**Binocular loupes for close clinical work**

**Who and why**
- Surgeons, dentists and vets need an enlarged view with both eyes and free hands, for hours at a time.
- They wear spectacles. The loupes sit ahead of the frame and flip up out of view.

**View**
- At least 3.5 times larger, at one working distance between 300 and 400 mm
- Upright image, field at least 45 mm across
- Eye at least 15 mm behind the optics
- Fits pupil distances from 55 to 75 mm, with each eye set on its own
- Height and eye distance adjustable on the wearer

**Handling**
- Flips up at least 85° and tilts down at least 25°
- Every joint holds at least 1.5 times the moment of the weight
- No more than 85 g without the frame, and no more than 120 mm wide at any setting
- Gloved wearers will use push-on sterile grips, and some will add a lamp. Both accessories will be designed later to suit this product.

**Environment and knocks**
- Wiped with disinfectant daily; optics sealed to IP65
- The user can renew the splashed front surface without tools and without opening the seals
- Wiping must not shift the focus
- 20 N upward at either end; 50 N forward pull on one optic; 1 N m against either end of the flip

**Must fit**
- Our spectacle frame: bridge front curved to 46.6 mm radius in plan
- Two 2.0 mm thread-forming screws from behind, 15 mm apart, 3.1 mm below the brow

**Business**
- 4,000 a year
- Premium product: image and lasting alignment come before cost
- Processes and suppliers are open

# The design

**A 45 mm field through something light**

The first choice is the kind of telescope. A Galilean one is simple and upright, but its objective limits the field. At the brief's limits (3.5 times, 45 mm field, eye 15 mm behind) and 40 mm long, the apparent field is 45/395 × 3.5 = 0.40 rad. The objective must then be about 0.40 × (3.5 × 15 + 40) = 37 mm across. Two of those on the nose are too heavy, so I take a Keplerian telescope, which forms a real image with a sharp edge and gets by with a 19 mm objective.

Its image is upside down. A one-to-one relay lens would turn it, but adds four focal lengths, or 40 mm even at f 10. A Pechan prism pair does it on a straight axis and folds away 15.6 mm of path. The telescope comes out 63 mm long.

I set the working distance at 340 mm. An f 44 objective images the work at a scale of 0.147. Two f 30 achromats with their crowns facing make an eyepiece of f 15.1. The eye sits 340 + 63 + 18 = 421 mm from the work, so the power is 0.147 × 421 / 15.1 = 4.1. A field stop of 7.6 mm gives 7.6 / 0.147 = 51.7 mm of field.

Focus is set once. Lenses bought to 1 % scatter the image by about 0.6 mm and the eyepiece by 0.15 mm. A shim under the eyepiece cell, 1.4 mm long and picked up to 1 mm longer or shorter in 0.05 mm steps, covers that. Both cells are screwed home on their flanges, so wiping can't turn the focus.

**Two eyes on one spot**

Each telescope slides on its own along a slotted arm, because faces aren't symmetrical. A thumbscrew clamps it. With the thumbscrews 64 mm apart, the axes must lean in by atan(32 / 387.5) = 4.7° to meet at the work.

A plain key in the slot would not hold that angle. The key is 4.0 mm wide in a 4.2 mm slot and could turn about 1.5°, which is 10 mm at the work. So the thumbscrew draws two V grooves in the collar's post onto two ridges under the arm, and only the flanks bear. The key just guides the slide and ends it. It stops 0.4 mm below the arm's top, so the clamp really squeezes.

The lean is moulded between the grooves and the collar's bore, so each collar suits only some eyes. At 4.7° the axes meet for eyes 2 × 421 × tan 4.7° = 69.2 mm apart. At a pupil distance of 55 mm they would miss each other by 14.2 mm at the work and share 37.5 mm of field, not 45. Wearers under 64 mm therefore get a second pair of collars, leaning 4.0°, whose axes meet for eyes 59 mm apart. That costs two left and two right collars, each with its mould, but arms and barrels stay common. What error the moulding leaves in the lean is taken out at the factory: each barrel is aimed on a collimator within 0.2 mm of play in its collar, and bonded there with epoxy. A dog-point screw stands in a groove of the barrel as a safety catch, clear of the floor.

**Three joints, one of them light**

A bracket on the frame, a link and a hub give two hinges for height and eye distance. The bar turns in the hub to set the viewing angle and to flip. The flip must be the lightest joint, or every flip would upset the other two.

In the hub, a coil spring presses the bar's faces with 32 N. Two faces at 3.8 mm radius and a friction of 0.2 hold 2 × 0.2 × 32 × 3.8 = 49 N mm. If 81 g sits 30 mm from the axis, the weight asks for 24 N mm. The washer on the spring is keyed in the hub by two tangs. Without them the coil would carry half the friction, wind up, and let the optics drift back after each move.

Each hinge has a disc spring set to 140 N, rubbing at radii of 2.8 and 2.5 mm: 0.2 × 140 × 5.3 = 148 N mm. With everything stretched out, the weight acts 63 mm from the upper hinge and asks for 50 N mm. I estimate that pushing the raised optics down puts 90 N mm there at their front end and 110 N mm at mid barrel, so the hinge keeps its setting.

A 2.5 mm pin in the bar's core sweeps a window in the hub and stops the flip at 95° up and 30° down. Under 1 N m, the core's 3.95 mm spigot with its 2 mm pin hole sees 1000 / 6.9 = 145 MPa of shear. That is half the shear yield of 7075-T6, and too near that of 6061.

**Sealed optics, washable front**

Four O-rings of 1 mm cord seal each telescope: at the objective, at the eye lens and at both cell joints. Each sits in a 0.8 mm gap, a squeeze of 20 %. Ahead of the sealed objective, a plain polycarbonate window is held only by a silicone ring. The user lifts it out with a fingernail.

**What 4,000 a year asks of the shapes**

- *Barrels and cells* are turned from magnesium AZ80A-T5, with tube walls down to about 0.8 mm thick. They are plasma-oxidised all over and lacquered grey on the outside, but not where the cells fit or where the collar is bonded: the epoxy must hold on the oxide, not on lacquer that could peel. Threads and lens seats need to run true, so each cell gets them in one chucking.
- *Arms and collars* are moulded in PBT-GF30, which keeps its size and strength in damp air. The alignment depends on that.
- *Bracket, link and hub* are moulded in PA6-GF30 with side cores. The hub's bore and the arms' sockets are reamed, because draft would spoil the fit.
- *The prism carrier* is an open cup in PC-ABS that draws in one direction.
- *Keyed and friction washers* are stamped from 0.3 mm stainless strip.
- *Bought:* lenses, prisms, O-rings, disc springs, shim rings, grooved pins, inserts, M2 screws and lock nuts.

**Order of assembly**

1. Core into the hub, then the stop pin and the flip spring. Left washer and arm, pinned; keyed washer and right arm, pinned.
2. Disc spring and washers onto the hub's knuckle. Push the link's fork over them; ramps in its mouth press the disc down. Bolt it and set the torque. Do the same with the bracket.
3. Bond the prisms into the carrier and load the two cells. Bond the carrier into the barrel, screw in the objective cell, pick the focus shim and screw in the eyepiece cell. Check for leaks.
4. Take the pair of collars for the wearer's pupil distance, melt inserts into them and clamp them under the arms. Set the telescopes in epoxy, aim them and let them cure. Add the catch screws and front windows.

**Against the brief**

- *Power and distance:* met, 4.1 at 340 mm, where the brief asks for 3.5 at 300 to 400 mm.
- *Field:* met, 51.7 mm against 45 mm, and upright. I estimate that the prisms pass only 58 to 65 % of the light at its top and bottom edge; to be tested.
- *Eye room:* met, 18 mm from the rim for the 15 mm needed.
- *Pupil distance:* the travel is met by two versions, with 4.0° collars under 64 mm and 4.7° collars from there up. Either slides from about 51 to 85 mm at the eyes. The lean is fixed, though, so the fields coincide exactly only at 59 and 69 mm. The worst miss at the work, for a pupil distance of 75 mm, is 75 − 69.2 = 5.8 mm, which leaves 51.7 − 5.8 = 45.9 mm of shared field at nominal sizes. An objective 1 % longer takes off 0.6 mm, so 45 mm isn't shown there until an aiming tolerance is worked out. Whether wearers accept that miss is to be tested. The collars are bonded to the barrels, so a finished pair of loupes can't change from one version to the other. The model is assembled with the 4.7° pair. A loosened telescope that is pushed far out on its barrel can also cock in the slot, so it is best slid by its collar.
- *Height and eye distance:* met by the two hinges, which are 21.2 mm apart, with the bar 12.2 mm from the lower one.
- *Flip:* met, 95° up and 30° down (at least 85° and 25°). There is no detent, since the same joint sets the viewing angle, so the wearer finds that angle again after each flip.
- *Holding:* 2.0 times the weight's moment at the flip, 3.0 at the upper hinge and 4.4 at the lower, where the weight acts 42 mm away. The least allowed is 1.5. All this is on an assumed friction; to be tested.
- *Mass:* not shown yet. My estimate of 78 to 81 g is too near the limit to count until a pair is weighed. The allowance is 85 g, but with dense prism glass and flint in the achromats, aluminium barrels and cells would bring it to 91 to 94 g. They would be some 39 g of it, so they are magnesium, at 1.8 instead of 2.7 g/cm³, which saves 39 × 0.9 / 2.7 = 13 g. Whether its coating stands the disinfectant is to be tested.
- *Width:* met, 107.6 mm over the end tabs and about 109 mm over the collars at their widest, under the 120 mm limit.
- *IP65:* to be tested. It covers the telescopes only; the hub's window and the arms' slots are open.
- *Renewable front and steady focus:* met for the window and the focus, but the window's flat leaves a small gap through which a splash can reach the sealed objective. That stays open: the flat lies 7.1 mm from the centre and must move out past the 7.7 mm radius of the opening behind it.
- *Disinfectant:* to be tested, above all on the polycarbonate windows, which some agents can craze.
- *20 N at an end:* the slotted arm sees about 43 MPa, and I estimate 59 MPa at the slot's inner corners. That is about half the plastic's strength: fit for a rare knock, not for a daily load. To be tested.
- *50 N pull:* the bond, some 600 mm², sees about 0.1 MPa and the thumbscrew 70 MPa. The core, the arm and the insert are to be tested.
- *1 N m at the stops:* the core holds; the hub's window, the stop pin and the arms' pin holes are to be tested. Both hinges slip at about 148 N mm, so their own stops take this load too and have yet to be worked out.
- *Frame:* met, with a saddle of 46.6 mm radius and 1.6 mm pilots 4 mm deep, 15 mm apart and 3.1 mm below the brow.
- *Accessories:* barbed tabs at both ends and a shoe on the hub are ready. The shoe stays put when the optics rise.
- *Cost:* not costed.

design.py (build123d, millimetres) builds the pieces and their assembly, and ends with product, the parts list, where each made piece names the folder of its shop programs. Its other words: bodies: what moves as one, the first standing still; joins: how the copies of a body hold; joints: a tree, each at 0 in the pose drawn; after: joints that move first; holds_by: the pair that keeps a setting, or hand, or load; flexible: thin and springy; stops: copies that meet at the end of a range; springs: their two ends; order: each copy with the way it comes from, and how far; show: about six seconds of the product at work; stands: false if it is held, hung or bolted down; mounted: what a wall, door or bench holds; comes_out: pulls right out; yearly: how many are made in a year; spec: the ratings, loads, sizes and flows of such a product. Part 1 of 2:

FILE: design.py
"""Prismatic binocular loupes, power 4 at 340 mm, on a flip-up mount for a spectacle frame."""
from math import atan2, cos, degrees, hypot, radians, sin, sqrt, tan

from build123d import *


DRAFT, EDGE = 0.5, 0.4  # on mouldings: the least draft, and the radius of edges
SLOPE = tan(radians(DRAFT))
PUPILS, TOE_IN = 64, 4.7  # the optical axes meet 340 ahead of the objectives
TOE_IN_NARROW = 4.0  # of the second pair of collars, for pupil distances under 64
DROP, REACH = 23.2, 47.5  # optical axis under the bar; front face ahead of the thumbscrew

# Turned pieces: z runs toward the eye, outlines are (diameter, z)
FINE, LEAD, RUN_OUT = 0.5, 0.35, 1.1  # pitch, chamfer and run-out of all cell threads
BREAK, BEVEL = 0.15, 0.1  # broken edges of metal and of glass
CORD, SQUEEZED, GROOVE_W, SEAL_LEAD = 1, 0.8, 1.3, 0.7  # O-rings and their lead-in
PLAY = 0.05  # round glass, spacers and journals
SLOT_KEY_W, SLOT_KEY_H = 1.2, 0.8  # slots for the ring key

# Optics: f 44 images the work at 0.147, 50.5 behind it, of which the prisms fold away 15.6.
# Two f 30 make an eyepiece of f 15.1: power 4.1, field 52. The carrier's window is the aperture stop:
# its image, the exit pupil, is 4.2 across and lies 19.7 behind the glass, 18 behind the rim.
OBJECTIVE_D, OBJECTIVE_T, OBJECTIVE_SAG, OBJECTIVE_CLEAR = 19, 4.5, 1.2, 15.4
EYE_LENS_D, EYE_LENS_T, EYE_LENS_SAG, EYE_LENS_CLEAR = 15, 3.2, 1.25, 13.3
EYE_SPACER_L = 3
PRISM, PRISM_AT, ROOF_FLAT = 9, 25.4, 8  # the Pechan pair: aperture, entry face, and a flat at the end of the ridge
PRISM_L, PRISM_LEAN = PRISM * (1 + sqrt(2)) / 2, 22.5
MASK_L, MASK_RIM = 15, 0.8
MASK_T = 0.3
ROOF_SHIFT = MASK_T * tan(radians(PRISM_LEAN))  # the roof prism stands off along its ridge, so the ray leaves on the axis

# Objective cell, screwed home on its flange; the red ring grips a washable lens ahead of the sealed objective
CELL_D, CELL_L, CELL_R, OPENING, LIP = 22, 18, 0.8, 16.4, 0.9
FLANGE_D, FLANGE_AT, FLANGE_T, FLANGE_BLEND = 24.2, 11.1, 0.8, 0.5
GUARD_D, GUARD_T, GUARD_SEAT, GUARD_FLAT = 16.2, 1.2, 2.5, 7.1  # the protective lens; its flat takes the gate and a fingernail
CELL_THREAD, CELL_LAND, RED_RING, SEAL_BORE, SEAL_AT = 23, 1, 16, 18.1, 3.3
RETAINER_THREAD, RETAINER_BORE, RETAINER_L, NOSE_L = 20, 17.3, 4, 1.3
RED_GROOVE_D = GUARD_D + 2 * SQUEEZED
OBJECTIVE_AT = SEAL_AT + SQUEEZED
RETAINER_AT = OBJECTIVE_AT + OBJECTIVE_T
BARREL_AT = FLANGE_AT + FLANGE_T
CELL_GROOVE_AT = BARREL_AT + CELL_LAND

# Barrel
BARREL_D, BARREL_L, BODY_L, NECK_D, NECK_R = 24.8, 51.2, 37.8, 22.9, 0.5
BARREL_BORE, MOUTH_L, RIB_BORE, RIB_W, WEB = 23.2, 2.3, 21.6, 1, 1
NECK_BORE, EYE_THREAD, EYE_MOUTH_D = 21.4, 19, 19.3
CELL_RING, EYE_CELL_RING = 21.5, 17.5
CELL_ROOT_D, EYE_ROOT_D = BARREL_BORE - 2 * SQUEEZED, EYE_MOUTH_D - 2 * SQUEEZED
CELL_THREAD_TO = CELL_L + FINE - BARREL_AT

# Prism carrier
CARRIER_D, CARRIER_FLANGE_D, CARRIER_FLANGE_T = 21.5, 22.3, 1.2
CARRIER_WALL, CHEEK_T, CARRIER_DEPTH, CARRIER_WINDOW = 1.1, 1.2, 11, 8.4
GATE_ROOM = 0.6  # between the barrel and a flat on the flange, for the gate's vestige
CARRIER_FLAT = (CELL_THREAD - FINE) / 2 - GATE_ROOM
CARRIER_AT = PRISM_AT - CARRIER_WALL
RIB_AT = CARRIER_AT + CARRIER_FLANGE_T - BARREL_AT

# Eyepiece cell, screwed home on a shim that is picked to focus at 340: in steps of 0.05, up to 1 longer or shorter
SHIM_L, FOCUS = 1.4, 1
EYE_L, EYE_FLANGE_T, EYE_LAND, EYE_THREAD_L = 15.9, 0.9, 2.9, 4.2
EYE_KEY_D, EYE_KEY_AT, EYE_KEY_DEPTH = 1.2, 8.4, 1.2
EYE_TUBE_D, EYE_RING, EYE_RING_BORE = 17.6, 12, 14.1
EYE_OPENING = EYE_RING_BORE - 2 * GROOVE_W  # the lip carries the whole width of the eye lens seal
STOP_THREAD, STOP_THREAD_TO, STOP_L, STOP_D, STOP_WALL, STOP_LAND, STOP_SLOT_AT = 16, 5, 12.1, 7.6, 1.6, 0.2, 6.4
EYE_FLANGE_D, EYE_LAND_D, SHIM_BORE = NECK_BORE - 2 * PLAY, EYE_MOUTH_D - 2 * PLAY, EYE_MOUTH_D + 2 * PLAY
STOP_TUBE_D = EYE_LENS_D - 2 * PLAY
EYE_GROOVE_AT = EYE_L - EYE_FLANGE_T - EYE_LAND - GROOVE_W
EYE_AT = BARREL_AT + BARREL_L - EYE_L
SHIM_AT = BARREL_L - EYE_FLANGE_T - SHIM_L
EYE_MOUTH_AT = BARREL_L - EYE_L + EYE_GROOVE_AT - FOCUS
EYE_SEAT = EYE_L - LIP - SQUEEZED
FIELD_SEAT = EYE_SEAT - 2 * EYE_LENS_T - EYE_SPACER_L

# Collar: y along the optical axis, from the thumbscrew; its faces slant, (at the top, at the bottom).
# The pair is collimated under the bar: each barrel is turned and aimed in the collar's play, and bonded there with epoxy.
COLLAR_D, COLLAR_FRONT, COLLAR_REAR, COLLAR_PLAY = 27.1, (-4.6, 1.6), (6, 10), 0.2
POST_W, POST_RIB_L, POST_RIB_W, KEY_L, KEY_W, KEY_H, KEY_WALL = 8.4, 11.2, 5, 10.8, 4, 4.3, 1
NICK_L, NICK_W, NICK_DEPTH = 0.8, 0.8, 1.8  # at the ends of the front V groove
SKID_L, SKID_W, SKID_T = 14, 2.6, 1.6  # lengthens the rear V groove, so that a loosened telescope doesn't cock
INSERT_D, INSERT_L, INSERT_SUNK, INSERT_HOLE_L = 4, 5, 0.8, 7  # the insert's knurl of 4.6 is melted into this hole and left undrawn
KEY_GAP = 5.2  # lets the knurl and the hot tip pass, down to below the V grooves
GRUB_D, GRUB_Y, GRUB_DIP = 2, 5.9, 26
# The collar screw is a safety catch, run in flush: its dog point stands in a groove of the barrel, clear of the floor
GRUB_L, DOG_D, DOG_L, DOG_SUNK, DOG_CLEAR = 2.5, 1, 0.6, 0.5, 0.3
SHOULDER_Y = BARREL_AT + BODY_L - REACH
DOG_ROOT_D, DOG_GROOVE_AT = NECK_D - 2 * (DOG_SUNK + DOG_CLEAR), BODY_L + GRUB_Y - SHOULDER_Y - GROOVE_W / 2
BAND_AT = DOG_GROOVE_AT - WEB  # a thicker wall under that groove

# Thumbscrew
KNOB_D, KNOB_H, KNOB_DOME, KNOB_R, KNOB_RIBS, KNOB_FLUTE_D = 9.5, 2.4, 0.3, 0.6, 40, 0.4
WASHER_BORE, WASHER_D, WASHER_T = 3.2, 9, 0.3
STUD_D, STUD_PITCH, STUD_L, STUD_SHANK_L, STUD_NECK_L = 3, 0.5, 12, 1.6, 0.8
STUD_BLANK_D = STUD_D - 0.65 * STUD_PITCH
STUD_AF, STUD_HEAD_H, STUD_SUNK = 5, 0.9, 0.9

# Arm: x from the middle of the bar
ARM_W, ARM_T, ARM_END, SLOT_FROM, SLOT_TO, SLOT_W, SLOT_R = 8.4, 4.6, 48, 17.4, 45.8, 4.2, 1.5
ARM_FLANGE_D, ARM_FLANGE_TO, BULGE_D, BULGE_TO = 9.8, 11.2, 6.8, 15.6
TAB_W, TAB_NECK_W, TAB_BARB_AT, TAB_END, TAB_T, TAB_END_T = 6.2, 5.2, 49.8, 53.8, 2.7, 1.8
PIN_D, PIN_L, PIN_DOME, PIN_AT = 2, 8, 0.3, 13
PIN_RIDGE = 0.04  # grooved pins have ridges of 0.08, drawn flattened as driven
TICKS, TICK_STEP, TICK_W, TICK_L, TICK_DEPTH = 9, 2, 0.4, 1.1, 0.15  # pupil scale
# The thumbscrew draws the post's V grooves onto two ridges under the arm: only their flanks bear, without play
VEE_Y, VEE_W, VEE_H, VEE_DEPTH, VEE_TO, POST_GAP = 2.95, 1.5, 0.55, 0.7, 47.5, 0.1
POST_TOP = DROP - ARM_T / 2 - POST_GAP

# Hub and core: y and z from the axis of the bar; leans are from the top toward the wearer
HUB_D, HUB_L, HUB_MOUTH_D = 12, 21, 10.1
HUB_MOUTH_L, JOURNAL_D, SPIGOT_D, CORE_L = 1.6, 5, 4, 30.4
# The flip is the lightest joint: 32 N on two faces at radius 3.8 hold 0.05 N m at a friction of 0.2, twice the weight's moment
COIL_WIRE, COIL_D, COILS, COIL_FREE, COIL_FITTED, COIL_ROOM_D = 1, 8.4, 3, 10.8, 6.4, 9
THRUST_D, THRUST_T = 10, 0.5
# The spring's washer is keyed in the hub by two tangs, so that the spring only presses and is not wound up
KEYED_BORE, KEYED_TANG_AT, KEYWAY_W, KEYWAY_L = 4.2, 4.65, 1.7, 1.5
TILT, STOP_LEAN, STOP_PIN_D, STOP_PIN_L, STOP_PIN_OUT, STOP_SLOT_W = (-30, 95), 115, 2.5, 6, 5.3, 3.1
LUG_T, LUG_R, LUG_BLEND = 4.2, 3.1, 2
PAD_W, PAD_DEPTH, POCKET_Y, POCKET_L, POCKET_DEPTH, POCKET_LEAN = 5.6, 0.2, 1.2, 1.5, 2.6, -25
SHOE_W, SHOE_RIB_W, SHOE_RIB_H, SHOE_TRACK, SHOE_R = 6.6, 2.6, 0.2, (-2.4, 2), 1.1
SHOE_FOOT, SHOE_FLOOR, SHOE_KNEE, SHOE_TOP, SHOE_T = (-10.1, -2.5), -1, (-9.9, 2.2), (-9.3, 5.7), 1.25
HUB_FLOOR = HUB_L / 2 - HUB_MOUTH_L
ARM_ROOT = HUB_FLOOR + THRUST_T
SOCKET_CORED, SOCKET_DRILL, SOCKET_TO = 3.5, 3.8, CORE_L / 2 + BREAK  # the arm's socket is drilled and reamed
SOCKET_DRILLED = SOCKET_TO + 0.5

# Hinges and link
LOWER, UPPER = (7.7, 9.5), (26.3, 19.7)
KNUCKLE_W, KNUCKLE_R, HINGE_W, BOLT_HOLE_D, HEAD_ROOM_D = 10, 3.2, 19, 2.2, 4.4
BOLT_D, BOLT_L, HEAD_SEAT, NUT_SEAT, NUT_ROOM_AF = 2, 16, 6.8, 6.6, 4.1
# Each screw sets its disc spring to 140 N, at 65 % of its travel. The disc turns with the knuckle, under a keyed washer:
# that washer rubs one ear at radius 2.8 and a shim the other at 2.5, which holds 0.15 N m at a friction of 0.2
DISC_BORE, DISC_D, DISC_T, DISC_FREE, DISC_FITTED = 3.2, 6.35, 0.34, 0.51, 0.4
RUB_T, RUB_BORE, RUB_D = 0.3, 4, 6  # the thickness of washer and shim, and the shim's ring
TANG_W, TANG_AT, TANG_H, TANG_HOLE_D = 1.6, 4.2, 2, 1.7  # keys the washer in the side of the knuckle
FORK_LEAD_AT, FORK_LEAD = 2.6, 15  # ramps in the forks' mouths press the discs down on the way in
COIL_AT = ARM_ROOT - RUB_T - COIL_FITTED
FORK_GAP, KNUCKLE_X = KNUCKLE_W + DISC_FITTED + 2 * RUB_T, -DISC_FITTED / 2
LINK_ROWS = [((4.8, 9.5), (10.6, 9.5), 14.8), ((6.4, 14.6), (12.2, 12.9), 14.8), ((8, 16.9), (13.2, 14.3), 10.2),
             ((11, 19.5), (15, 16), 7.6), ((15, 21.1), (17.5, 17.1), 7.1), ((19, 21.4), (20, 17.6), 8.1),
             ((22.5, 21.7), (22.5, 17.5), 9.2), ((25.3, 22.6), (25.3, 16.8), 9.4)]  # front (y, z), back (y, z), width
FORK_ROOF_R, FORK_LIP, FORK_PULL = 3.4, 3.1, 150
HOLLOW_W, HOLLOW_L, HOLLOW_AT = 3.6, 4.5, (10.6, 15.6)  # ends short of the neck

# Bracket
SADDLE_Y, SADDLE_R, SADDLE_T, SADDLE_TOP, BROW_R = 31.2, 48, 1.4, 24.2, 0.8
WING = [(16, 21.3), (10.7, 17.7), (8.8, 11.1)]  # tip, hollow and foot of the outline
NOSE_Z, WING_R, TIP_R, LEDGE_W, LEDGE_Y, LEDGE_R = 12.5, 0.9, 1.8, 26.4, 34.3, 52
EAR_R, EAR_RISE, EAR_BLEND = 3.4, 11.5, 2
FRAME_HOLE_D, FRAME_HOLE_Y = 1.6, 29.2  # pilots of 0.8 d, 2 d deep, for the spectacle frame's two 2.0 thread-forming screws

GRUB_SEAT = Pos(0, GRUB_Y, 0) * Rot(0, -90 - GRUB_DIP, 0) * Pos(0, 0, NECK_D / 2 - DOG_SUNK + GRUB_L)
STOP_HOLE_WAY = (-cos(radians(STOP_LEAN)), sin(radians(STOP_LEAN)), 0)

CELL_OUT = [(CELL_D, 0), (CELL_D, FLANGE_AT), (FLANGE_D - 2 * BREAK, FLANGE_AT), (FLANGE_D, FLANGE_AT + BREAK),
            (FLANGE_D, BARREL_AT), (BARREL_BORE - 2 * PLAY, BARREL_AT),
            (BARREL_BORE - 2 * PLAY, CELL_GROOVE_AT), (CELL_ROOT_D, CELL_GROOVE_AT), (CELL_ROOT_D, CELL_GROOVE_AT + GROOVE_W),
            (CELL_THREAD, CELL_GROOVE_AT + GROOVE_W), (CELL_THREAD, CELL_L - LEAD), (CELL_THREAD - 2 * LEAD, CELL_L)]
CELL_MOUTH = [(OPENING + 2 * BREAK, 0), (OPENING, BREAK), (OPENING, LIP), (RED_GROOVE_D, LIP), (RED_GROOVE_D, LIP + GROOVE_W),
              (OPENING, LIP + GROOVE_W), (OPENING, GUARD_SEAT), (OBJECTIVE_CLEAR, GUARD_SEAT)]
CELL_IN = [(OBJECTIVE_CLEAR, SEAL_AT), (SEAL_BORE, SEAL_AT), (SEAL_BORE, OBJECTIVE_AT), (OBJECTIVE_D + PLAY, OBJECTIVE_AT),
           (OBJECTIVE_D + PLAY, RETAINER_AT - LEAD), (RETAINER_THREAD - FINE, RETAINER_AT - LEAD),
           (RETAINER_THREAD - FINE, RETAINER_AT + FINE), (RETAINER_THREAD, RETAINER_AT + FINE), (RETAINER_THREAD, CELL_L)]
BARREL_OUT = [(BARREL_D - 2 * BREAK, 0), (BARREL_D, BREAK), (BARREL_D, BODY_L - BREAK), (BARREL_D - 2 * BREAK, BODY_L),
              (NECK_D, BODY_L), (NECK_D, DOG_GROOVE_AT), (DOG_ROOT_D, DOG_GROOVE_AT), (DOG_ROOT_D, DOG_GROOVE_AT + GROOVE_W),
              (NECK_D, DOG_GROOVE_AT + GROOVE_W), (NECK_D, BARREL_L)]
BARREL_MOUTH = [(CELL_ROOT_D + 2 * (CORD + PLAY), 0), (BARREL_BORE, SEAL_LEAD), (BARREL_BORE, MOUTH_L), (CELL_THREAD, MOUTH_L),
                (CELL_THREAD, CELL_THREAD_TO), (CELL_THREAD - FINE, CELL_THREAD_TO), (CELL_THREAD - FINE, RIB_AT), (RIB_BORE, RIB_AT)]
BARREL_RECESS = [(RIB_BORE, RIB_AT + RIB_W), (BARREL_BORE, RIB_AT + RIB_W), (BARREL_BORE, BODY_L - WEB),
                 (NECK_BORE, BODY_L - WEB), (NECK_BORE, BAND_AT)]
BARREL_NECK = [(EYE_THREAD, BAND_AT), (EYE_THREAD, EYE_MOUTH_AT), (EYE_MOUTH_D, EYE_MOUTH_AT), (EYE_MOUTH_D, SHIM_AT - SEAL_LEAD),
               (EYE_ROOT_D + 2 * (CORD + PLAY), SHIM_AT), (NECK_BORE, SHIM_AT), (NECK_BORE, BARREL_L)]
EYE_OUT = [(EYE_TUBE_D - 2 * BREAK, 0), (EYE_TUBE_D, BREAK), (EYE_TUBE_D, EYE_GROOVE_AT - EYE_THREAD_L),
           (EYE_THREAD - 2 * LEAD, EYE_GROOVE_AT - EYE_THREAD_L), (EYE_THREAD, EYE_GROOVE_AT - EYE_THREAD_L + LEAD),
           (EYE_THREAD, EYE_GROOVE_AT), (EYE_ROOT_D, EYE_GROOVE_AT), (EYE_ROOT_D, EYE_GROOVE_AT + GROOVE_W),
           (EYE_LAND_D, EYE_GROOVE_AT + GROOVE_W), (EYE_LAND_D, EYE_L - EYE_FLANGE_T),
           (EYE_FLANGE_D - 2 * BEVEL, EYE_L - EYE_FLANGE_T), (EYE_FLANGE_D, EYE_L - EYE_FLANGE_T + BEVEL), (EYE_FLANGE_D, EYE_L)]
EYE_IN = [(STOP_THREAD, 0), (STOP_THREAD, FIELD_SEAT - FINE), (STOP_THREAD - FINE, FIELD_SEAT - FINE),
          (STOP_THREAD - FINE, FIELD_SEAT + LEAD), (EYE_LENS_D + PLAY, FIELD_SEAT + 2 * LEAD), (EYE_LENS_D + PLAY, EYE_SEAT),
          (EYE_RING_BORE, EYE_SEAT), (EYE_RING_BORE, EYE_L - LIP), (EYE_OPENING, EYE_L - LIP),
          (EYE_OPENING, EYE_L - FINE), (EYE_OPENING + 2 * FINE, EYE_L)]
CORE_OUT = [(SPIGOT_D - PLAY - 2 * LEAD, CORE_L / 2), (SPIGOT_D - PLAY, CORE_L / 2 - LEAD), (SPIGOT_D - PLAY, HUB_FLOOR - 2 * BREAK),
            (JOURNAL_D - PLAY - 2 * BREAK, HUB_FLOOR - 2 * BREAK), (JOURNAL_D - PLAY, HUB_FLOOR - 3 * BREAK)]


def ring_outline(thread, glass_d, length):
    """The outside of a threaded ring, from the nose that bears on the glass."""
    return [(glass_d - 2 * PLAY, 0), (glass_d - 2 * PLAY, NOSE_L), (thread - 2 * LEAD, NOSE_L), (thread, NOSE_L + LEAD), (thread, length)]


RETAINER_OUT = ring_outline(RETAINER_THREAD, OBJECTIVE_D, RETAINER_L)
STOP_OUT = [*ring_outline(STOP_THREAD, EYE_LENS_D, STOP_THREAD_TO), (STOP_TUBE_D, STOP_THREAD_TO), (STOP_TUBE_D, STOP_L)]
STOP_IN = [(EYE_LENS_CLEAR, 0), (EYE_LENS_CLEAR, STOP_L - STOP_WALL), (STOP_D + 2 * (STOP_WALL - STOP_LAND), STOP_L - STOP_WALL),
           (STOP_D, STOP_L - STOP_LAND), (STOP_D, STOP_L)]


def section(outside, inside):
    """The half section between two outlines."""
    with BuildSketch(Plane.XZ) as sketch:
        Polygon(*[(d / 2, z) for d, z in outside + inside[::-1]], align=None)
    return sketch.sketch


def leaning(lean, y=0, z=0):
    """A plane through (0, y, z) whose normal leans so many degrees from the top toward the wearer."""
    return Plane((0, y, z), x_dir=(1, 0, 0), z_dir=(0, sin(radians(lean)), cos(radians(lean))))


def rim(part, z):
    """The largest circular edge at that height."""
    return part.edges().filter_by(GeomType.CIRCLE).filter_by_position(Axis.Z, z - 0.01, z + 0.01).sort_by(SortBy.RADIUS)[-1]


def make_objective_cell():
    with BuildPart() as cell:
        revolve(section(CELL_OUT, CELL_MOUTH + CELL_IN), Axis.Z)
        fillet(rim(cell, 0), CELL_R)
        fillet(cell.edges().filter_by(GeomType.CIRCLE).sort_by_distance((CELL_D / 2, 0, FLANGE_AT))[0], FLANGE_BLEND)
    return cell.part


def make_barrel():
    with BuildPart() as barrel:
        revolve(section(BARREL_OUT, BARREL_MOUTH + BARREL_RECESS + BARREL_NECK), Axis.Z)
        fillet(rim(barrel, BARREL_L), NECK_R)
    return barrel.part

def make_eyepiece_cell():
    with BuildPart() as cell:
        revolve(section(EYE_OUT, EYE_IN), Axis.Z)
        with Locations((0, 0, EYE_L)), PolarLocations(EYE_KEY_AT, 2):  # for a pin key
            Hole(EYE_KEY_D / 2, EYE_KEY_DEPTH)
    return cell.part


def make_retainer():
    with BuildPart() as ring:
        revolve(section(RETAINER_OUT, [(RETAINER_BORE, 0), (RETAINER_BORE, RETAINER_L)]), Axis.Z)
        with BuildSketch(Plane.XY.offset(RETAINER_L)):
            Rectangle(2 * RETAINER_THREAD, SLOT_KEY_W)
        extrude(amount=-SLOT_KEY_H, mode=Mode.SUBTRACT)
    return ring.part


def make_field_stop():
    with BuildPart() as stop:
        revolve(section(STOP_OUT, STOP_IN), Axis.Z)
        with BuildSketch(Plane.XY.offset(STOP_L)):
            with PolarLocations(STOP_SLOT_AT + 1, 2):
                SlotCenterToCenter(2, SLOT_KEY_W)
        extrude(amount=-SLOT_KEY_H, mode=Mode.SUBTRACT)
    return stop.part

def make_ring(bore, outside, length):
    """A spacer, a washer or an insert."""
    with BuildPart() as ring:
        with BuildSketch():
            Circle(outside / 2)
            Circle(bore / 2, mode=Mode.SUBTRACT)
        extrude(amount=length)
    return ring.part


def make_focus_shim():
    return make_ring(SHIM_BORE, EYE_FLANGE_D, SHIM_L)


def make_flip_spring():
    return make_ring(COIL_D - 2 * COIL_WIRE, COIL_D, COIL_FITTED)


def make_eyepiece_spacer():
    return make_ring(EYE_LENS_CLEAR, EYE_LENS_D - PLAY, EYE_SPACER_L)


def make_achromat(d, edge, sag, clear):
    """Its flat seat is at z = 0, its crown bulges below."""
    with BuildPart() as lens:
        with BuildSketch(Plane.XZ):
            with BuildLine():
                Polyline((0, -sag), (0, edge), (d / 2, edge), (d / 2, 0), (clear / 2 - PLAY, 0))
                TangentArc((0, -sag), (clear / 2 - PLAY, 0), tangent=(1, 0))
            make_face()
        revolve(axis=Axis.Z)
        chamfer([rim(lens, 0), rim(lens, edge)], BEVEL)
    return lens.part


def make_protective_lens():
    with BuildPart() as lens:
        with BuildSketch():
            Circle(GUARD_D / 2)
        extrude(amount=GUARD_T)
        chamfer(rim(lens, 0), BEVEL)
        chamfer(rim(lens, GUARD_T), 2 * BEVEL)
        split(bisect_by=Plane.XZ.offset(GUARD_FLAT), keep=Keep.BOTTOM)
    return lens.part


def make_half_penta_prism():
    with BuildPart() as prism:
        with BuildSketch(Plane.YZ):
            Polygon((PRISM / 2, 0), (PRISM / 2 - PRISM_L, PRISM_L), (PRISM / 2 - PRISM * sqrt(2), PRISM), (-PRISM / 2, 0), align=None)
        extrude(amount=PRISM / 2, both=True)
    return prism.part


def make_roof_prism():
    with BuildPart() as prism:
        with BuildSketch(Plane.YZ):
            Polygon((PRISM / 2, 0), (ROOF_FLAT, 0), (ROOF_FLAT, PRISM_L), (PRISM / 2 - PRISM_L, PRISM_L), align=None)
        extrude(amount=PRISM / 2, both=True)
        with BuildSketch(leaning(PRISM_LEAN, PRISM / 2)):
            with Locations((0, -PRISM * sqrt(2))):
                Rectangle(2 * PRISM, 2 * PRISM, rotation=45)
        extrude(amount=2 * PRISM, both=True, mode=Mode.INTERSECT)
    return prism.part


def make_gap_mask():
    with BuildPart() as mask:
        with BuildSketch():
            RectangleRounded(PRISM, MASK_L, MASK_RIM)
            SlotOverall(MASK_L - 2 * MASK_RIM, PRISM - 2 * MASK_RIM, rotation=90, mode=Mode.SUBTRACT)
        extrude(amount=MASK_T)
    return mask.part


def make_prism_carrier():
    """A push on the roof prism seats both: the half-penta on the floor and the slope, the roof prism's flat on the rib."""
    top, rib = CARRIER_WALL + CARRIER_DEPTH, ROOF_FLAT + ROOF_SHIFT
    with BuildPart() as carrier:
        with BuildSketch():
            Circle(CARRIER_FLANGE_D / 2)
            split(bisect_by=Plane.XZ.offset(CARRIER_FLAT), keep=Keep.BOTTOM)
        extrude(amount=CARRIER_FLANGE_T)
        with BuildSketch(Plane.XY.offset(CARRIER_FLANGE_T)):
            Circle(CARRIER_D / 2)
        extrude(amount=top - CARRIER_FLANGE_T, taper=DRAFT)
        with BuildSketch(Plane.XY.offset(CARRIER_WALL)):  # leaves two cheeks, and a web between them
            Circle(CARRIER_D / 2 - CARRIER_WALL - CARRIER_DEPTH * SLOPE)
            with GridLocations((PRISM + PLAY + CHEEK_T) / 2, 0, 3, 1):
                Rectangle(CHEEK_T, CARRIER_D, mode=Mode.SUBTRACT)
        extrude(amount=CARRIER_DEPTH, taper=-DRAFT, mode=Mode.SUBTRACT)
        with BuildSketch(Plane.YZ):  # the seats in that web
            Polygon((-PRISM / 2, CARRIER_WALL), (rib - CARRIER_DEPTH * SLOPE, CARRIER_WALL), (rib, top),
                    (-PRISM / 2 - CARRIER_DEPTH * tan(radians(PRISM_LEAN)), top), align=None)
        extrude(amount=CHEEK_T, both=True, mode=Mode.SUBTRACT)
        Hole(CARRIER_WINDOW / 2, CARRIER_WALL)
    return carrier.part


def vees(length, height):
    """Two V ridges along x, under z = 0."""
    with BuildPart() as ridges:
        with BuildSketch(Plane.YZ), GridLocations(2 * VEE_Y, 0, 2, 1):
            Trapezoid(VEE_W, height, 45, rotation=180, align=(Align.CENTER, Align.MIN))
        extrude(amount=length / 2, both=True)
    return ridges.part


def collar_profile():
    """The collar from the side."""
    r, top = COLLAR_D / 2, POST_TOP + KEY_H
    return [(COLLAR_FRONT[0], top), (COLLAR_FRONT[0], r), (COLLAR_FRONT[1], -r), (COLLAR_REAR[1], -r), (COLLAR_REAR[0], r), (COLLAR_REAR[0], top)]


def make_collar(side, tapped=True, lean=TOE_IN):
    """side: -1 left, 1 right. The V grooves lie askew to the bore, and so set the convergence; the key only guides and stops the slide."""
    with BuildPart() as collar:
        with BuildSketch(Plane.XZ):
            Circle(COLLAR_D / 2)
        extrude(amount=COLLAR_D, both=True, taper=DRAFT)
        with BuildSketch(Plane.XY.offset(POST_TOP)):
            Circle(POST_W / 2)
            Rectangle(POST_W, POST_W, align=(Align.CENTER, Align.MAX))
            SlotOverall(POST_RIB_L, POST_RIB_W, rotation=side * lean)
        extrude(amount=-DROP / 2, taper=-DRAFT)
        with BuildSketch(Plane.YZ):
            Polygon(*collar_profile(), align=None)
        extrude(amount=COLLAR_D, both=True, mode=Mode.INTERSECT)
        key = Plane.XY.offset(POST_TOP).rotated((0, 0, side * lean))
        with BuildSketch(key), Locations((0, VEE_Y)):
            RectangleRounded(SKID_L, SKID_W, EDGE)
        extrude(amount=-SKID_T, taper=-DRAFT)
        add(key.offset(POST_GAP) * vees(COLLAR_D, VEE_DEPTH), mode=Mode.SUBTRACT)
        with BuildSketch(key), Locations((0, -VEE_Y)), GridLocations(POST_W, 0, 2, 1):
            Rectangle(2 * NICK_L, NICK_W)
        extrude(amount=-NICK_DEPTH, taper=DRAFT, mode=Mode.SUBTRACT)
        with BuildSketch(key):
            RectangleRounded(KEY_L, KEY_W, SLOT_R)
        extrude(amount=KEY_H, taper=DRAFT)
        with BuildSketch(key):
            SlotOverall(KEY_L - 2 * KEY_WALL, KEY_W - 2 * KEY_WALL)
        extrude(amount=KEY_H, taper=-DRAFT, mode=Mode.SUBTRACT)
        with BuildSketch(key):
            Rectangle(KEY_GAP, POST_W)
        extrude(amount=KEY_H, taper=-DRAFT, mode=Mode.SUBTRACT)
        with BuildSketch(key):
            Circle(KEY_GAP / 2 - PLAY)
        extrude(amount=-INSERT_SUNK, mode=Mode.SUBTRACT)
        with Locations(key):
            Hole(INSERT_D / 2, INSERT_HOLE_L)
        shoulder = Plane.XZ.offset(-SHOULDER_Y)
        for d, way in ((BARREL_D, 1), (NECK_D, -1)):
            with BuildSketch(shoulder):
                Circle((d + COLLAR_PLAY) / 2)
            extrude(amount=way * COLLAR_D, taper=-DRAFT, mode=Mode.SUBTRACT)
        if tapped:
            with Locations(Plane(GRUB_SEAT).offset(1)):
                Hole(GRUB_D / 2, GRUB_L + 1)
    return collar.part


def make_left_collar():
    return make_collar(-1)


def make_right_collar():
    return make_collar(1)


def make_left_narrow_collar():
    """Takes the left collar's place for pupil distances under 64; the assembly below has the wider pair."""
    return make_collar(-1, lean=TOE_IN_NARROW)


def make_right_narrow_collar():
    return make_collar(1, lean=TOE_IN_NARROW)


def make_stud():
    """z = 0 under the head."""
    neck, thread = -STUD_SHANK_L, -STUD_SHANK_L - STUD_NECK_L
    with BuildPart() as stud:
        revolve(section([(STUD_D, 0), (STUD_D, neck), (STUD_BLANK_D, neck - LEAD), (STUD_BLANK_D, thread), (STUD_D, thread),
                         (STUD_D, LEAD - STUD_L), (STUD_D - 2 * LEAD, -STUD_L)], [(0, 0), (0, -STUD_L)]), Axis.Z)
        with BuildSketch():
            RegularPolygon(STUD_AF / 2, 6, major_radius=False)
        extrude(amount=STUD_HEAD_H)
    return stud.part


def make_knob(hollow=True):
    """z = 0 on the washer; moulded over the head of the stud."""
    with BuildPart() as knob:
        with BuildSketch(Plane.XZ) as half:
            with BuildLine():
                Polyline((0, KNOB_H + KNOB_DOME), (0, 0), (KNOB_D / 2, 0), (KNOB_D / 2, KNOB_H))
                TangentArc((0, KNOB_H + KNOB_DOME), (KNOB_D / 2, KNOB_H), tangent=(1, 0))
            make_face()
            fillet(half.vertices().sort_by_distance((KNOB_D / 2, KNOB_H))[0], KNOB_R)
        revolve(axis=Axis.Z)
        with PolarLocations(KNOB_D / 2, KNOB_RIBS):
            Hole(KNOB_FLUTE_D / 2)
        if hollow:
            add(Pos(0, 0, STUD_SUNK) * make_stud(), mode=Mode.SUBTRACT)
    return knob.part


def lever_tab():
    """A wedge, barbed at its sides, for a push-on sterile lever."""
    root = ARM_END - 1
    with BuildPart() as tab:
        with BuildSketch(), Locations((root, 0)):
            Rectangle(TAB_END - root, TAB_W, align=(Align.MIN, Align.CENTER))
        extrude(amount=TAB_T, both=True, taper=DRAFT)
        with BuildSketch(Plane.XZ):
            Polygon((root, -TAB_T / 2), (TAB_END, -TAB_END_T / 2), (TAB_END, TAB_END_T / 2), (root, TAB_T / 2), align=None)
        extrude(amount=TAB_W, both=True, mode=Mode.INTERSECT)
        corners = [e for e in tab.edges() if e.center().X > TAB_END - BEVEL and abs(e.center().Y) > 1]
        fillet(corners + [e for f in tab.faces().sort_by(SortBy.AREA)[-2:] for e in f.edges()], EDGE)
        with BuildSketch(), Locations((TAB_BARB_AT, 0)), GridLocations(0, TAB_NECK_W + 1, 1, 2):
            Rectangle(TAB_END - root, 1, align=(Align.MAX, Align.CENTER))
        extrude(amount=TAB_T, both=True, taper=-DRAFT, mode=Mode.SUBTRACT)
    return tab.part


def make_arm(drilled=True):
    """One moulding serves both sides."""
    with BuildPart() as arm:
        with BuildSketch():
            with Locations((ARM_FLANGE_TO - 1, 0)):
                Rectangle(ARM_END - ARM_FLANGE_TO + 1, ARM_W, align=(Align.MIN, Align.CENTER))
            with Locations(((SLOT_FROM + SLOT_TO) / 2, 0)):
                RectangleRounded(SLOT_TO - SLOT_FROM, SLOT_W, SLOT_R, mode=Mode.SUBTRACT)
        extrude(amount=ARM_T / 2, both=True, taper=DRAFT)
        fillet([e for f in arm.faces().filter_by(Plane.XY) for e in f.outer_wire().edges()], EDGE)
        with BuildSketch():
            Polygon((ARM_ROOT, 0), (BULGE_TO + 1, 0), (BULGE_TO + 1, ARM_T / 2 - EDGE), (BULGE_TO, ARM_T / 2 - EDGE),
                    (BULGE_TO - EDGE, BULGE_D / 2), (ARM_FLANGE_TO + EDGE, BULGE_D / 2), (ARM_FLANGE_TO, ARM_FLANGE_D / 2),
                    (ARM_ROOT, ARM_FLANGE_D / 2), align=None)
        revolve(axis=Axis.X)
        add(lever_tab())
        add(Pos((BULGE_TO + VEE_TO) / 2, 0, -ARM_T / 2) * vees(VEE_TO - BULGE_TO, VEE_H))
        with BuildSketch(Plane.XY.offset(-ARM_T / 2 - VEE_H)):  # read against the outer edge of the post
            with Locations(((PUPILS + POST_W) / 2, 0)), GridLocations(TICK_STEP, 2 * VEE_Y, TICKS, 2):
                Rectangle(TICK_W, TICK_L)
        extrude(amount=TICK_DEPTH, mode=Mode.SUBTRACT)
        with BuildSketch(Plane.YZ):
            Circle(SOCKET_CORED / 2)
        extrude(amount=SOCKET_TO, taper=DRAFT, mode=Mode.SUBTRACT)
        if drilled:
            with BuildSketch():
                Polygon((0, 0), (SOCKET_DRILLED + 0.3 * SOCKET_DRILL, 0), (SOCKET_DRILLED, SOCKET_DRILL / 2),
                        (SOCKET_TO, SOCKET_DRILL / 2), (SOCKET_TO, SPIGOT_D / 2), (0, SPIGOT_D / 2), align=None)
            revolve(axis=Axis.X, mode=Mode.SUBTRACT)
            with Locations(Plane.XZ.shift_origin((PIN_AT, 0, 0))):
                Hole(PIN_D / 2)
    return arm.part


def make_core():
    """Along z; the pins of the arms lie along y."""
    with BuildPart() as core:
        revolve(section(CORE_OUT + [(d, -z) for d, z in CORE_OUT[::-1]], [(0, CORE_L / 2), (0, -CORE_L / 2)]), Axis.Z)
        with Locations(Plane.XZ), GridLocations(0, 2 * PIN_AT, 1, 2):
            Hole(PIN_D / 2)
        with Locations(Plane(origin=(0, 0, 0), z_dir=STOP_HOLE_WAY)):
            Hole(STOP_PIN_D / 2)
    return core.part


def stop_window():
    """The room that the stop pin sweeps through the back of the hub."""
    with BuildPart() as window:
        with BuildSketch(Plane.YZ):
            leans = [STOP_LEAN + TILT[0], STOP_LEAN + sum(TILT) / 2, STOP_LEAN + TILT[1]]
            Polygon((0, 0), *[(4 * HUB_D * sin(radians(a)), 4 * HUB_D * cos(radians(a))) for a in leans], align=None)
            offset(amount=STOP_PIN_D / 2, kind=Kind.INTERSECTION)
        extrude(amount=STOP_SLOT_W / 2, both=True)
    return window.part


def shallow_pad(centre, radius, corner, width):
    """The skin of a round, ahead of and above a corner."""
    with BuildPart() as pad:
        with BuildSketch(Plane.YZ):
            with Locations(corner):
                Rectangle(LUG_T, LUG_T, align=(Align.MAX, Align.MIN))
            with Locations(centre):
                Circle(radius - PAD_DEPTH, mode=Mode.SUBTRACT)
        extrude(amount=width / 2, both=True)
    return pad.part


def lamp_shoe():
    """A plate on a rib, closed at the bottom: a lamp slides on from above."""
    root, plate = -HUB_D / 3, [SHOE_TOP, SHOE_KNEE, SHOE_FOOT]
    with BuildPart() as shoe:
        with BuildSketch(Plane.YZ) as side:
            Polygon(*plate, (root, SHOE_FOOT[1]), (root, SHOE_FLOOR), (SHOE_FOOT[0] + SHOE_T, SHOE_FLOOR),
                    *[(y + SHOE_T, z) for y, z in plate[1::-1]], align=None)
            fillet(side.vertices().sort_by(Axis.X)[0], SHOE_R)
        extrude(amount=SHOE_W / 2, both=True, taper=DRAFT)
        with BuildSketch(Plane.XZ), Locations((0, (SHOE_TOP[1] + SHOE_FOOT[1]) / 2)):
            RectangleRounded(SHOE_W - BEVEL, SHOE_TOP[1] - SHOE_FOOT[1] - 2 * BEVEL, SHOE_R)
        extrude(amount=HUB_D, mode=Mode.INTERSECT)
        with BuildSketch(Plane.YZ):
            Circle(HUB_D / 2 + SHOE_RIB_H)
            with Locations((POCKET_Y, SHOE_FLOOR)):
                Rectangle(HUB_D, HUB_D, align=(Align.MAX, Align.MIN), mode=Mode.INTERSECT)
            with Locations((SHOE_KNEE[0] + SHOE_T / 2, SHOE_FLOOR - EDGE)):
                Rectangle(HUB_D / 2, SHOE_KNEE[1] - SHOE_FLOOR + 2 * EDGE, align=Align.MIN)
        extrude(amount=SHOE_RIB_W / 2, both=True)
    return shoe.part


def hinge_plane(at, way):
    """On the right ear, looking along the bolt; the washer's tang points that way."""
    return Plane((FORK_GAP / 2, *at), x_dir=(0, *way), z_dir=(-1, 0, 0))


UPPER_HINGE, LOWER_HINGE = hinge_plane(UPPER, (-1, 0)), hinge_plane(LOWER, (-LOWER[0], -LOWER[1]))


def knuckle_spigots():
    """They centre the washer and the disc on one side, and the shim on the other."""
    with BuildPart() as spigots:
        for d, start, way in ((DISC_BORE, BEVEL, 1), (RUB_BORE, FORK_GAP - BEVEL, -1)):
            with BuildSketch(Plane.XY.offset(start)):
                Circle(d / 2 - PLAY)
            extrude(amount=way * KNUCKLE_R)
    return spigots.part


def knuckle_holes():
    with BuildPart() as holes:
        Cylinder(BOLT_HOLE_D / 2, 2 * FORK_GAP)
        with Locations((TANG_AT, 0)):
            Cylinder(TANG_HOLE_D / 2, 2 * (TANG_H + RUB_T))
    return holes.part

def make_hub(bore=JOURNAL_D, bore_draft=0):
    lug_l, lug_angle = hypot(*LOWER), degrees(atan2(LOWER[1], LOWER[0]))
    with BuildPart() as hub:
        with BuildSketch(Plane.YZ):
            Circle(HUB_D / 2)
        extrude(amount=HUB_L / 2, both=True, taper=DRAFT)
        fillet(hub.faces().filter_by(Plane.YZ).edges(), EDGE / 2)
        with BuildSketch(Plane.YZ.offset(KNUCKLE_X)) as lug:
            Rectangle(lug_l, LUG_T, rotation=lug_angle, align=(Align.MIN, Align.CENTER))
            with Locations(LOWER):
                Circle(LUG_R)
            fillet([v for v in lug.vertices() if abs(hypot(v.X - LOWER[0], v.Y - LOWER[1]) - LUG_R) < 0.01 and v.Y < LOWER[1] - 0.1], LUG_BLEND)
        extrude(amount=KNUCKLE_W / 2, both=True, taper=DRAFT)
        add(LOWER_HINGE * knuckle_spigots())
        add(shallow_pad((0, 0), HUB_D / 2, SHOE_TRACK, SHOE_W), mode=Mode.SUBTRACT)
        add(shallow_pad(LOWER, LUG_R, (LOWER[0], LOWER[1] + LUG_R / 3), PAD_W), mode=Mode.SUBTRACT)
        add(lamp_shoe())
        with BuildSketch(leaning(POCKET_LEAN, POCKET_Y, HUB_D / 2)):  # cores out the root of the lug
            Rectangle(SHOE_RIB_W, POCKET_L)
        extrude(amount=POCKET_DEPTH, both=True, mode=Mode.SUBTRACT)
        add(stop_window(), mode=Mode.SUBTRACT)
        with BuildSketch(Plane.YZ):
            Circle(bore / 2)
        extrude(amount=HUB_L, both=True, taper=-bore_draft, mode=Mode.SUBTRACT)
        for side, floor in ((-1, HUB_FLOOR), (1, HUB_FLOOR - THRUST_T)):  # the right washer floats on the spring
            with BuildSketch(Plane.YZ.offset(side * floor)):
                Circle(HUB_MOUTH_D / 2)
            extrude(amount=side * HUB_L, mode=Mode.SUBTRACT)
        with BuildSketch(Plane.YZ.offset(COIL_AT)):
            Circle(COIL_ROOM_D / 2)
        extrude(amount=COIL_FITTED, taper=-DRAFT, mode=Mode.SUBTRACT)
        with BuildSketch(Plane.YZ.offset(HUB_FLOOR - THRUST_T)):  # two keyways for that washer's tangs
            Circle(HUB_MOUTH_D / 2)
            Rectangle(KEYWAY_W, HUB_D, mode=Mode.INTERSECT)
        extrude(amount=-KEYWAY_L, mode=Mode.SUBTRACT)
        add(LOWER_HINGE * knuckle_holes(), mode=Mode.SUBTRACT)
    return hub.part


def bolt_room(at):
    """A hinge bolt's hole, with room for its head on the left and its nut on the right."""
    with BuildPart() as room:
        with BuildSketch(Plane.YZ), Locations(at):
            Circle(BOLT_HOLE_D / 2)
        extrude(amount=HEAD_SEAT, both=True)
        with BuildSketch(Plane.YZ.offset(-HEAD_SEAT)), Locations(at):
            Circle(HEAD_ROOM_D / 2)
        extrude(amount=-2 * HINGE_W)
        with BuildSketch(Plane.YZ.offset(NUT_SEAT)), Locations(at):
            RegularPolygon(NUT_ROOM_AF / 2, 6, major_radius=False)
        extrude(amount=2 * HINGE_W)
    return room.part


def fork_lead(lean, at):
    """The flared mouth of a fork that opens toward that lean."""
    with BuildPart() as lead:
        with BuildSketch(leaning(lean, *at).offset(FORK_LEAD_AT)):
            Rectangle(FORK_GAP, 2 * KNUCKLE_R)
        extrude(amount=HINGE_W, taper=-FORK_LEAD)
    return lead.part


def fork_room():
    """The gap of the link's fork and the hollow under its arch, which one side core draws."""
    half = 2 * KNUCKLE_R
    with BuildPart() as room:
        with BuildSketch(leaning(FORK_PULL, *LOWER).offset(-half)):
            Rectangle(FORK_GAP - 2 * half * SLOPE, 2 * half)
        extrude(amount=3 * HINGE_W, taper=-DRAFT)
        with BuildSketch(Plane.YZ), Locations(LOWER):
            Circle(FORK_ROOF_R)
            Rectangle(HINGE_W, 3 * HINGE_W, rotation=180 - FORK_PULL, align=(Align.CENTER, Align.MAX))
            with Locations((0, FORK_LIP)):
                Rectangle(HINGE_W, HINGE_W, align=Align.MAX)
        extrude(amount=FORK_GAP, both=True, mode=Mode.INTERSECT)
        with BuildSketch(leaning(FORK_PULL, *HOLLOW_AT)):
            SlotOverall(HOLLOW_L, HOLLOW_W, rotation=90)
        extrude(amount=3 * HINGE_W, taper=-2 * DRAFT)
        add(fork_lead(FORK_PULL, LOWER))
    return room.part


def link_section(front, back, width):
    """A section of the link, crowned for draft toward both sides."""
    front, back = Vector(0, *front), Vector(0, *back)
    half = (front - back).length / 2
    side = half - width * SLOPE
    with BuildSketch(Plane((front + back) / 2, x_dir=(1, 0, 0), z_dir=Vector(1, 0, 0).cross(front - back))) as sketch:
        Polygon((0, half), (-width / 2, side), (-width / 2, -side), (0, -half), (width / 2, -side), (width / 2, side), align=None)
        fillet(sketch.vertices().filter_by(lambda v: abs(v.X) > 1), EDGE)
    return sketch.sketch

def make_link():
    with BuildPart() as link:
        loft([link_section(*row) for row in LINK_ROWS[:2]])
        loft([link_section(*row) for row in LINK_ROWS[1:]])
        with BuildSketch(Plane.YZ.offset(KNUCKLE_X)), Locations(UPPER):
            Circle(KNUCKLE_R)
        extrude(amount=KNUCKLE_W / 2, both=True, taper=DRAFT)
        with BuildSketch(Plane.YZ), Locations(LOWER):
            Circle(KNUCKLE_R)
        extrude(amount=HINGE_W / 2, both=True, taper=DRAFT)
        fillet([link.faces().sort_by(Axis.X)[end].edge() for end in (0, -1)], EDGE / 2)
        add([fork_room(), bolt_room(LOWER)], mode=Mode.SUBTRACT)
        add(UPPER_HINGE * knuckle_spigots())
        add(UPPER_HINGE * knuckle_holes(), mode=Mode.SUBTRACT)
    return link.part


def bracket_ear():
    """The right ear, which blends into the saddle."""
    tip, root, middle = UPPER[0] - 2 * EAR_R, UPPER[0] + 2 * EAR_R, (0, SADDLE_Y + SADDLE_R)
    with BuildPart() as ear:
        with BuildSketch() as plan:
            with Locations(middle):
                Circle(SADDLE_R - PLAY)
            with Locations(((FORK_GAP + HINGE_W) / 4, UPPER[0])):
                Trapezoid((HINGE_W - FORK_GAP) / 2 + (root - tip) * SLOPE, root - tip, 90 - DRAFT, rotation=180)
            fillet(plan.vertices().sort_by_distance((HINGE_W / 2, SADDLE_Y))[0], EAR_BLEND)
            with Locations(middle):
                Circle(SADDLE_R - SADDLE_T / 2, mode=Mode.SUBTRACT)
        extrude(amount=2 * SADDLE_TOP)
        with BuildSketch(Plane.YZ):
            with BuildLine():
                nose = CenterArc(UPPER, EAR_R, 90 + EAR_RISE, 180 - 2 * DRAFT - EAR_RISE)
                for end, way in ((0, -1), (1, 1)):
                    PolarLine(nose @ end, SADDLE_T + 3 * EAR_R, direction=way * (nose % end))
                Line(*[v for v in vertices().sort_by(Axis.X)[-2:]])
            make_face()
        extrude(amount=LEDGE_W / 2, mode=Mode.INTERSECT)
        fillet(ear.edges().filter_by(GeomType.ELLIPSE).sort_by_distance((HINGE_W / 2, UPPER[0] - EAR_R, UPPER[1]))[0], EDGE)
    return ear.part


def frame_holes(d=FRAME_HOLE_D, start=FRAME_HOLE_Y):
    with BuildPart() as holes:
        with BuildSketch(Plane.XZ.offset(-start)), Locations((0, UPPER[1])), GridLocations((FORK_GAP + HINGE_W) / 2, 0, 2, 1):
            Circle(d / 2)
        extrude(amount=-2 * EAR_R, taper=-DRAFT)
    return holes.part


def make_bracket():
    with BuildPart() as bracket:
        with BuildSketch(), Locations((0, SADDLE_Y + SADDLE_R)):
            Circle(SADDLE_R)
            Circle(SADDLE_R - SADDLE_T, mode=Mode.SUBTRACT)
        extrude(amount=SADDLE_TOP)
        with BuildSketch(Plane.XY.offset(SADDLE_TOP)) as ledge:  # lies on the brow of the spectacle frame
            with Locations((0, SADDLE_Y + SADDLE_R)):
                Circle(SADDLE_R)
            with Locations((0, LEDGE_Y + LEDGE_R)):
                Circle(LEDGE_R, mode=Mode.SUBTRACT)
            Rectangle(LEDGE_W, 2 * (SADDLE_Y + SADDLE_R), mode=Mode.INTERSECT)
            fillet(ledge.vertices().sort_by(Axis.Y)[-2:], WING_R)
        extrude(amount=-SADDLE_T)
        ear = bracket_ear()
        add([ear, ear.mirror(Plane.YZ)])
        with BuildSketch(Plane.XZ) as front:
            with BuildLine():
                Polyline((0, NOSE_Z), (0, SADDLE_TOP), (WING[0][0], SADDLE_TOP), WING[0])
                ThreePointArc(*WING)
                TangentArc((0, NOSE_Z), WING[2], tangent=(1, 0))
            make_face()
            tip, *corners = front.vertices().sort_by(Axis((0, 0, 0), (1, 1, 0)), reverse=True).filter_by(lambda v: v.X > 1)
            fillet(corners, WING_R)
            fillet(front.vertices().sort_by_distance(tip)[0], TIP_R)
            mirror(about=Plane.YZ)
        extrude(amount=-(SADDLE_Y + SADDLE_R), mode=Mode.INTERSECT)
        fillet(bracket.edges().sort_by_distance((0, SADDLE_Y, SADDLE_TOP))[0], BROW_R)
        add([bolt_room(UPPER), fork_lead(-90, UPPER), frame_holes()], mode=Mode.SUBTRACT)
    return bracket.part


def make_hinge_washer():
    """A disc spring at its free height: the rim stands on z = 0."""
    with BuildPart() as disc:
        revolve(section([(DISC_D, 0), (DISC_D, DISC_T)], [(DISC_BORE, DISC_FREE - DISC_T), (DISC_BORE, DISC_FREE)]), Axis.Z)
    return disc.part


def tanged_washer(bore, d, tang_at, tangs):
    """It rubs on z = 0; its tangs are bent up."""
    outer = tang_at + RUB_T / 2
    with BuildPart() as tang:
        with BuildSketch(Plane.XZ) as side:
            Polygon((bore / 2, 0), (outer, 0), (outer, TANG_H), (outer - RUB_T, TANG_H), (outer - RUB_T, RUB_T), (bore / 2, RUB_T), align=None)
            fillet(side.vertices().sort_by_distance((outer - RUB_T, RUB_T))[0], RUB_T)
            fillet(side.vertices().sort_by_distance((outer, 0))[0], 2 * RUB_T)
        extrude(amount=TANG_W / 2, both=True)
    with BuildPart() as washer:
        with PolarLocations(0, tangs):
            add(tang.part)
        add(make_ring(bore, d, RUB_T))
    return washer.part


def make_friction_washer():
    return tanged_washer(DISC_BORE, 2 * KNUCKLE_R, TANG_AT, 1)


def make_keyed_washer():
    return tanged_washer(KEYED_BORE, COIL_D, KEYED_TANG_AT, 2)


def make_o_ring(bore):
    with BuildPart() as ring:
        Torus((bore + CORD) / 2, CORD / 2)
    return ring.part


def make_pin(d, length):
    """A grooved pin: domed ends, and three ridges that grip in a drilled hole."""
    with BuildPart() as pin:
        Cylinder(d / 2, length + 2 * PIN_DOME, align=(Align.CENTER, Align.CENTER, Align.MIN))
        fillet(pin.edges().filter_by(GeomType.CIRCLE), 2 * PIN_DOME)
        with BuildSketch(Plane.XY.offset(3 * PIN_DOME)), PolarLocations(d / 4 + PIN_RIDGE, 3):
            Circle(d / 4)
        extrude(amount=length - 4 * PIN_DOME)
    return pin.part


def make_hinge_screw():
    with BuildPart() as screw:
        with BuildSketch():
            Circle(BOLT_D)
        extrude(amount=1.6)
        fillet(rim(screw, 1.6), 0.85)
        with BuildSketch():
            Circle(BOLT_D / 2)
        extrude(amount=-BOLT_L)
        with BuildSketch(Plane.XY.offset(1.6)):
            Rectangle(2, 0.5)
            Rectangle(0.5, 2)
        extrude(amount=-1, mode=Mode.SUBTRACT)
    return screw.part


def make_hinge_nut():
    with BuildPart() as nut:
        with BuildSketch():
            RegularPolygon(BOLT_D, 6, major_radius=False)
        extrude(amount=1.6)
        with BuildSketch():
            Circle(1.8)
        extrude(amount=2.2)
        Hole(BOLT_D / 2)
    return nut.part


def make_collar_screw():
    with BuildPart() as screw:
        with BuildSketch():
            Circle(GRUB_D / 2)
        extrude(amount=DOG_L - GRUB_L)
        with BuildSketch():
            Circle(DOG_D / 2)
        extrude(amount=-GRUB_L)
        with BuildSketch():
            RegularPolygon(0.45, 6, major_radius=False)
        extrude(amount=-0.78, mode=Mode.SUBTRACT)
    return screw.part


BAR_Z = COLLAR_D / 2 + DROP
SIDES = (-1, 1)

if __name__ == "__main__":
    bar = Pos(0, 0, BAR_Z)
    along_x, along_y = Rot(0, 90, 0), Rot(-90, 0, 0)
    ends = [bar * Rot(0, 0, 180), bar]
    hinges = [bar * Pos(0, *at) for at in (UPPER, LOWER)]
    clamps = [bar * Pos(side * PUPILS / 2, 0, ARM_T / 2) for side in SIDES]
    scopes = [bar * Pos(side * PUPILS / 2, 0, -DROP) * Rot(0, 0, -side * TOE_IN) for side in SIDES]

    def in_hinges(piece, z):
        """A copy in each hinge, z from its right ear."""
        return [bar * plane.offset(z).location * piece for plane in (UPPER_HINGE, LOWER_HINGE)]

    def in_scopes(piece, z, turn=Rot()):
        """A copy in each telescope, z behind its front face."""
        return [scope * Pos(0, z - REACH, 0) * along_y * turn * piece for scope in scopes]

    back = Rot(180, 0, 0)
    eye_lens = make_achromat(EYE_LENS_D, EYE_LENS_T, EYE_LENS_SAG, EYE_LENS_CLEAR)
    arm, knob, stud, arm_pin = make_arm(), make_knob(), make_stud(), make_pin(PIN_D, PIN_L)
    assembly = Compound(children=[
        bar * make_bracket(),  # Bracket-1
        bar * make_link(),  # Link-1
        bar * make_hub(),  # Hub-1
        *[at * Pos(-HEAD_SEAT, 0, 0) * along_x * back * make_hinge_screw() for at in hinges],  # Hinge screw
        *[at * Pos(NUT_SEAT, 0, 0) * along_x * Rot(0, 0, 90) * make_hinge_nut() for at in hinges],  # Hinge nut
        *in_hinges(make_friction_washer(), 0),  # Friction washer
        *in_hinges(make_hinge_washer(), RUB_T),  # Hinge washer
        *in_hinges(make_ring(RUB_BORE, RUB_D, RUB_T), FORK_GAP - RUB_T),  # Hinge shim
        bar * along_x * make_core(),  # Core-1
        bar * leaning(STOP_LEAN).offset(STOP_PIN_OUT - STOP_PIN_L - 2 * PIN_DOME).location * make_pin(STOP_PIN_D, STOP_PIN_L),  # Stop pin-1
        bar * Pos(COIL_AT, 0, 0) * along_x * make_flip_spring(),  # Flip spring-1
        ends[0] * Pos(HUB_FLOOR, 0, 0) * along_x * make_ring(JOURNAL_D, THRUST_D, THRUST_T),  # Bar washer-1
        bar * Pos(ARM_ROOT, 0, 0) * along_x * back * make_keyed_washer(),  # Keyed washer-1
        *[end * arm for end in ends],  # Arm
        *[bar * Pos(side * PIN_AT, -ARM_W / 2 - PIN_DOME, 0) * along_y * arm_pin for side in SIDES],  # Arm pin
        scopes[0] * make_left_collar(),  # Left collar-1
        scopes[1] * make_right_collar(),  # Right collar-1
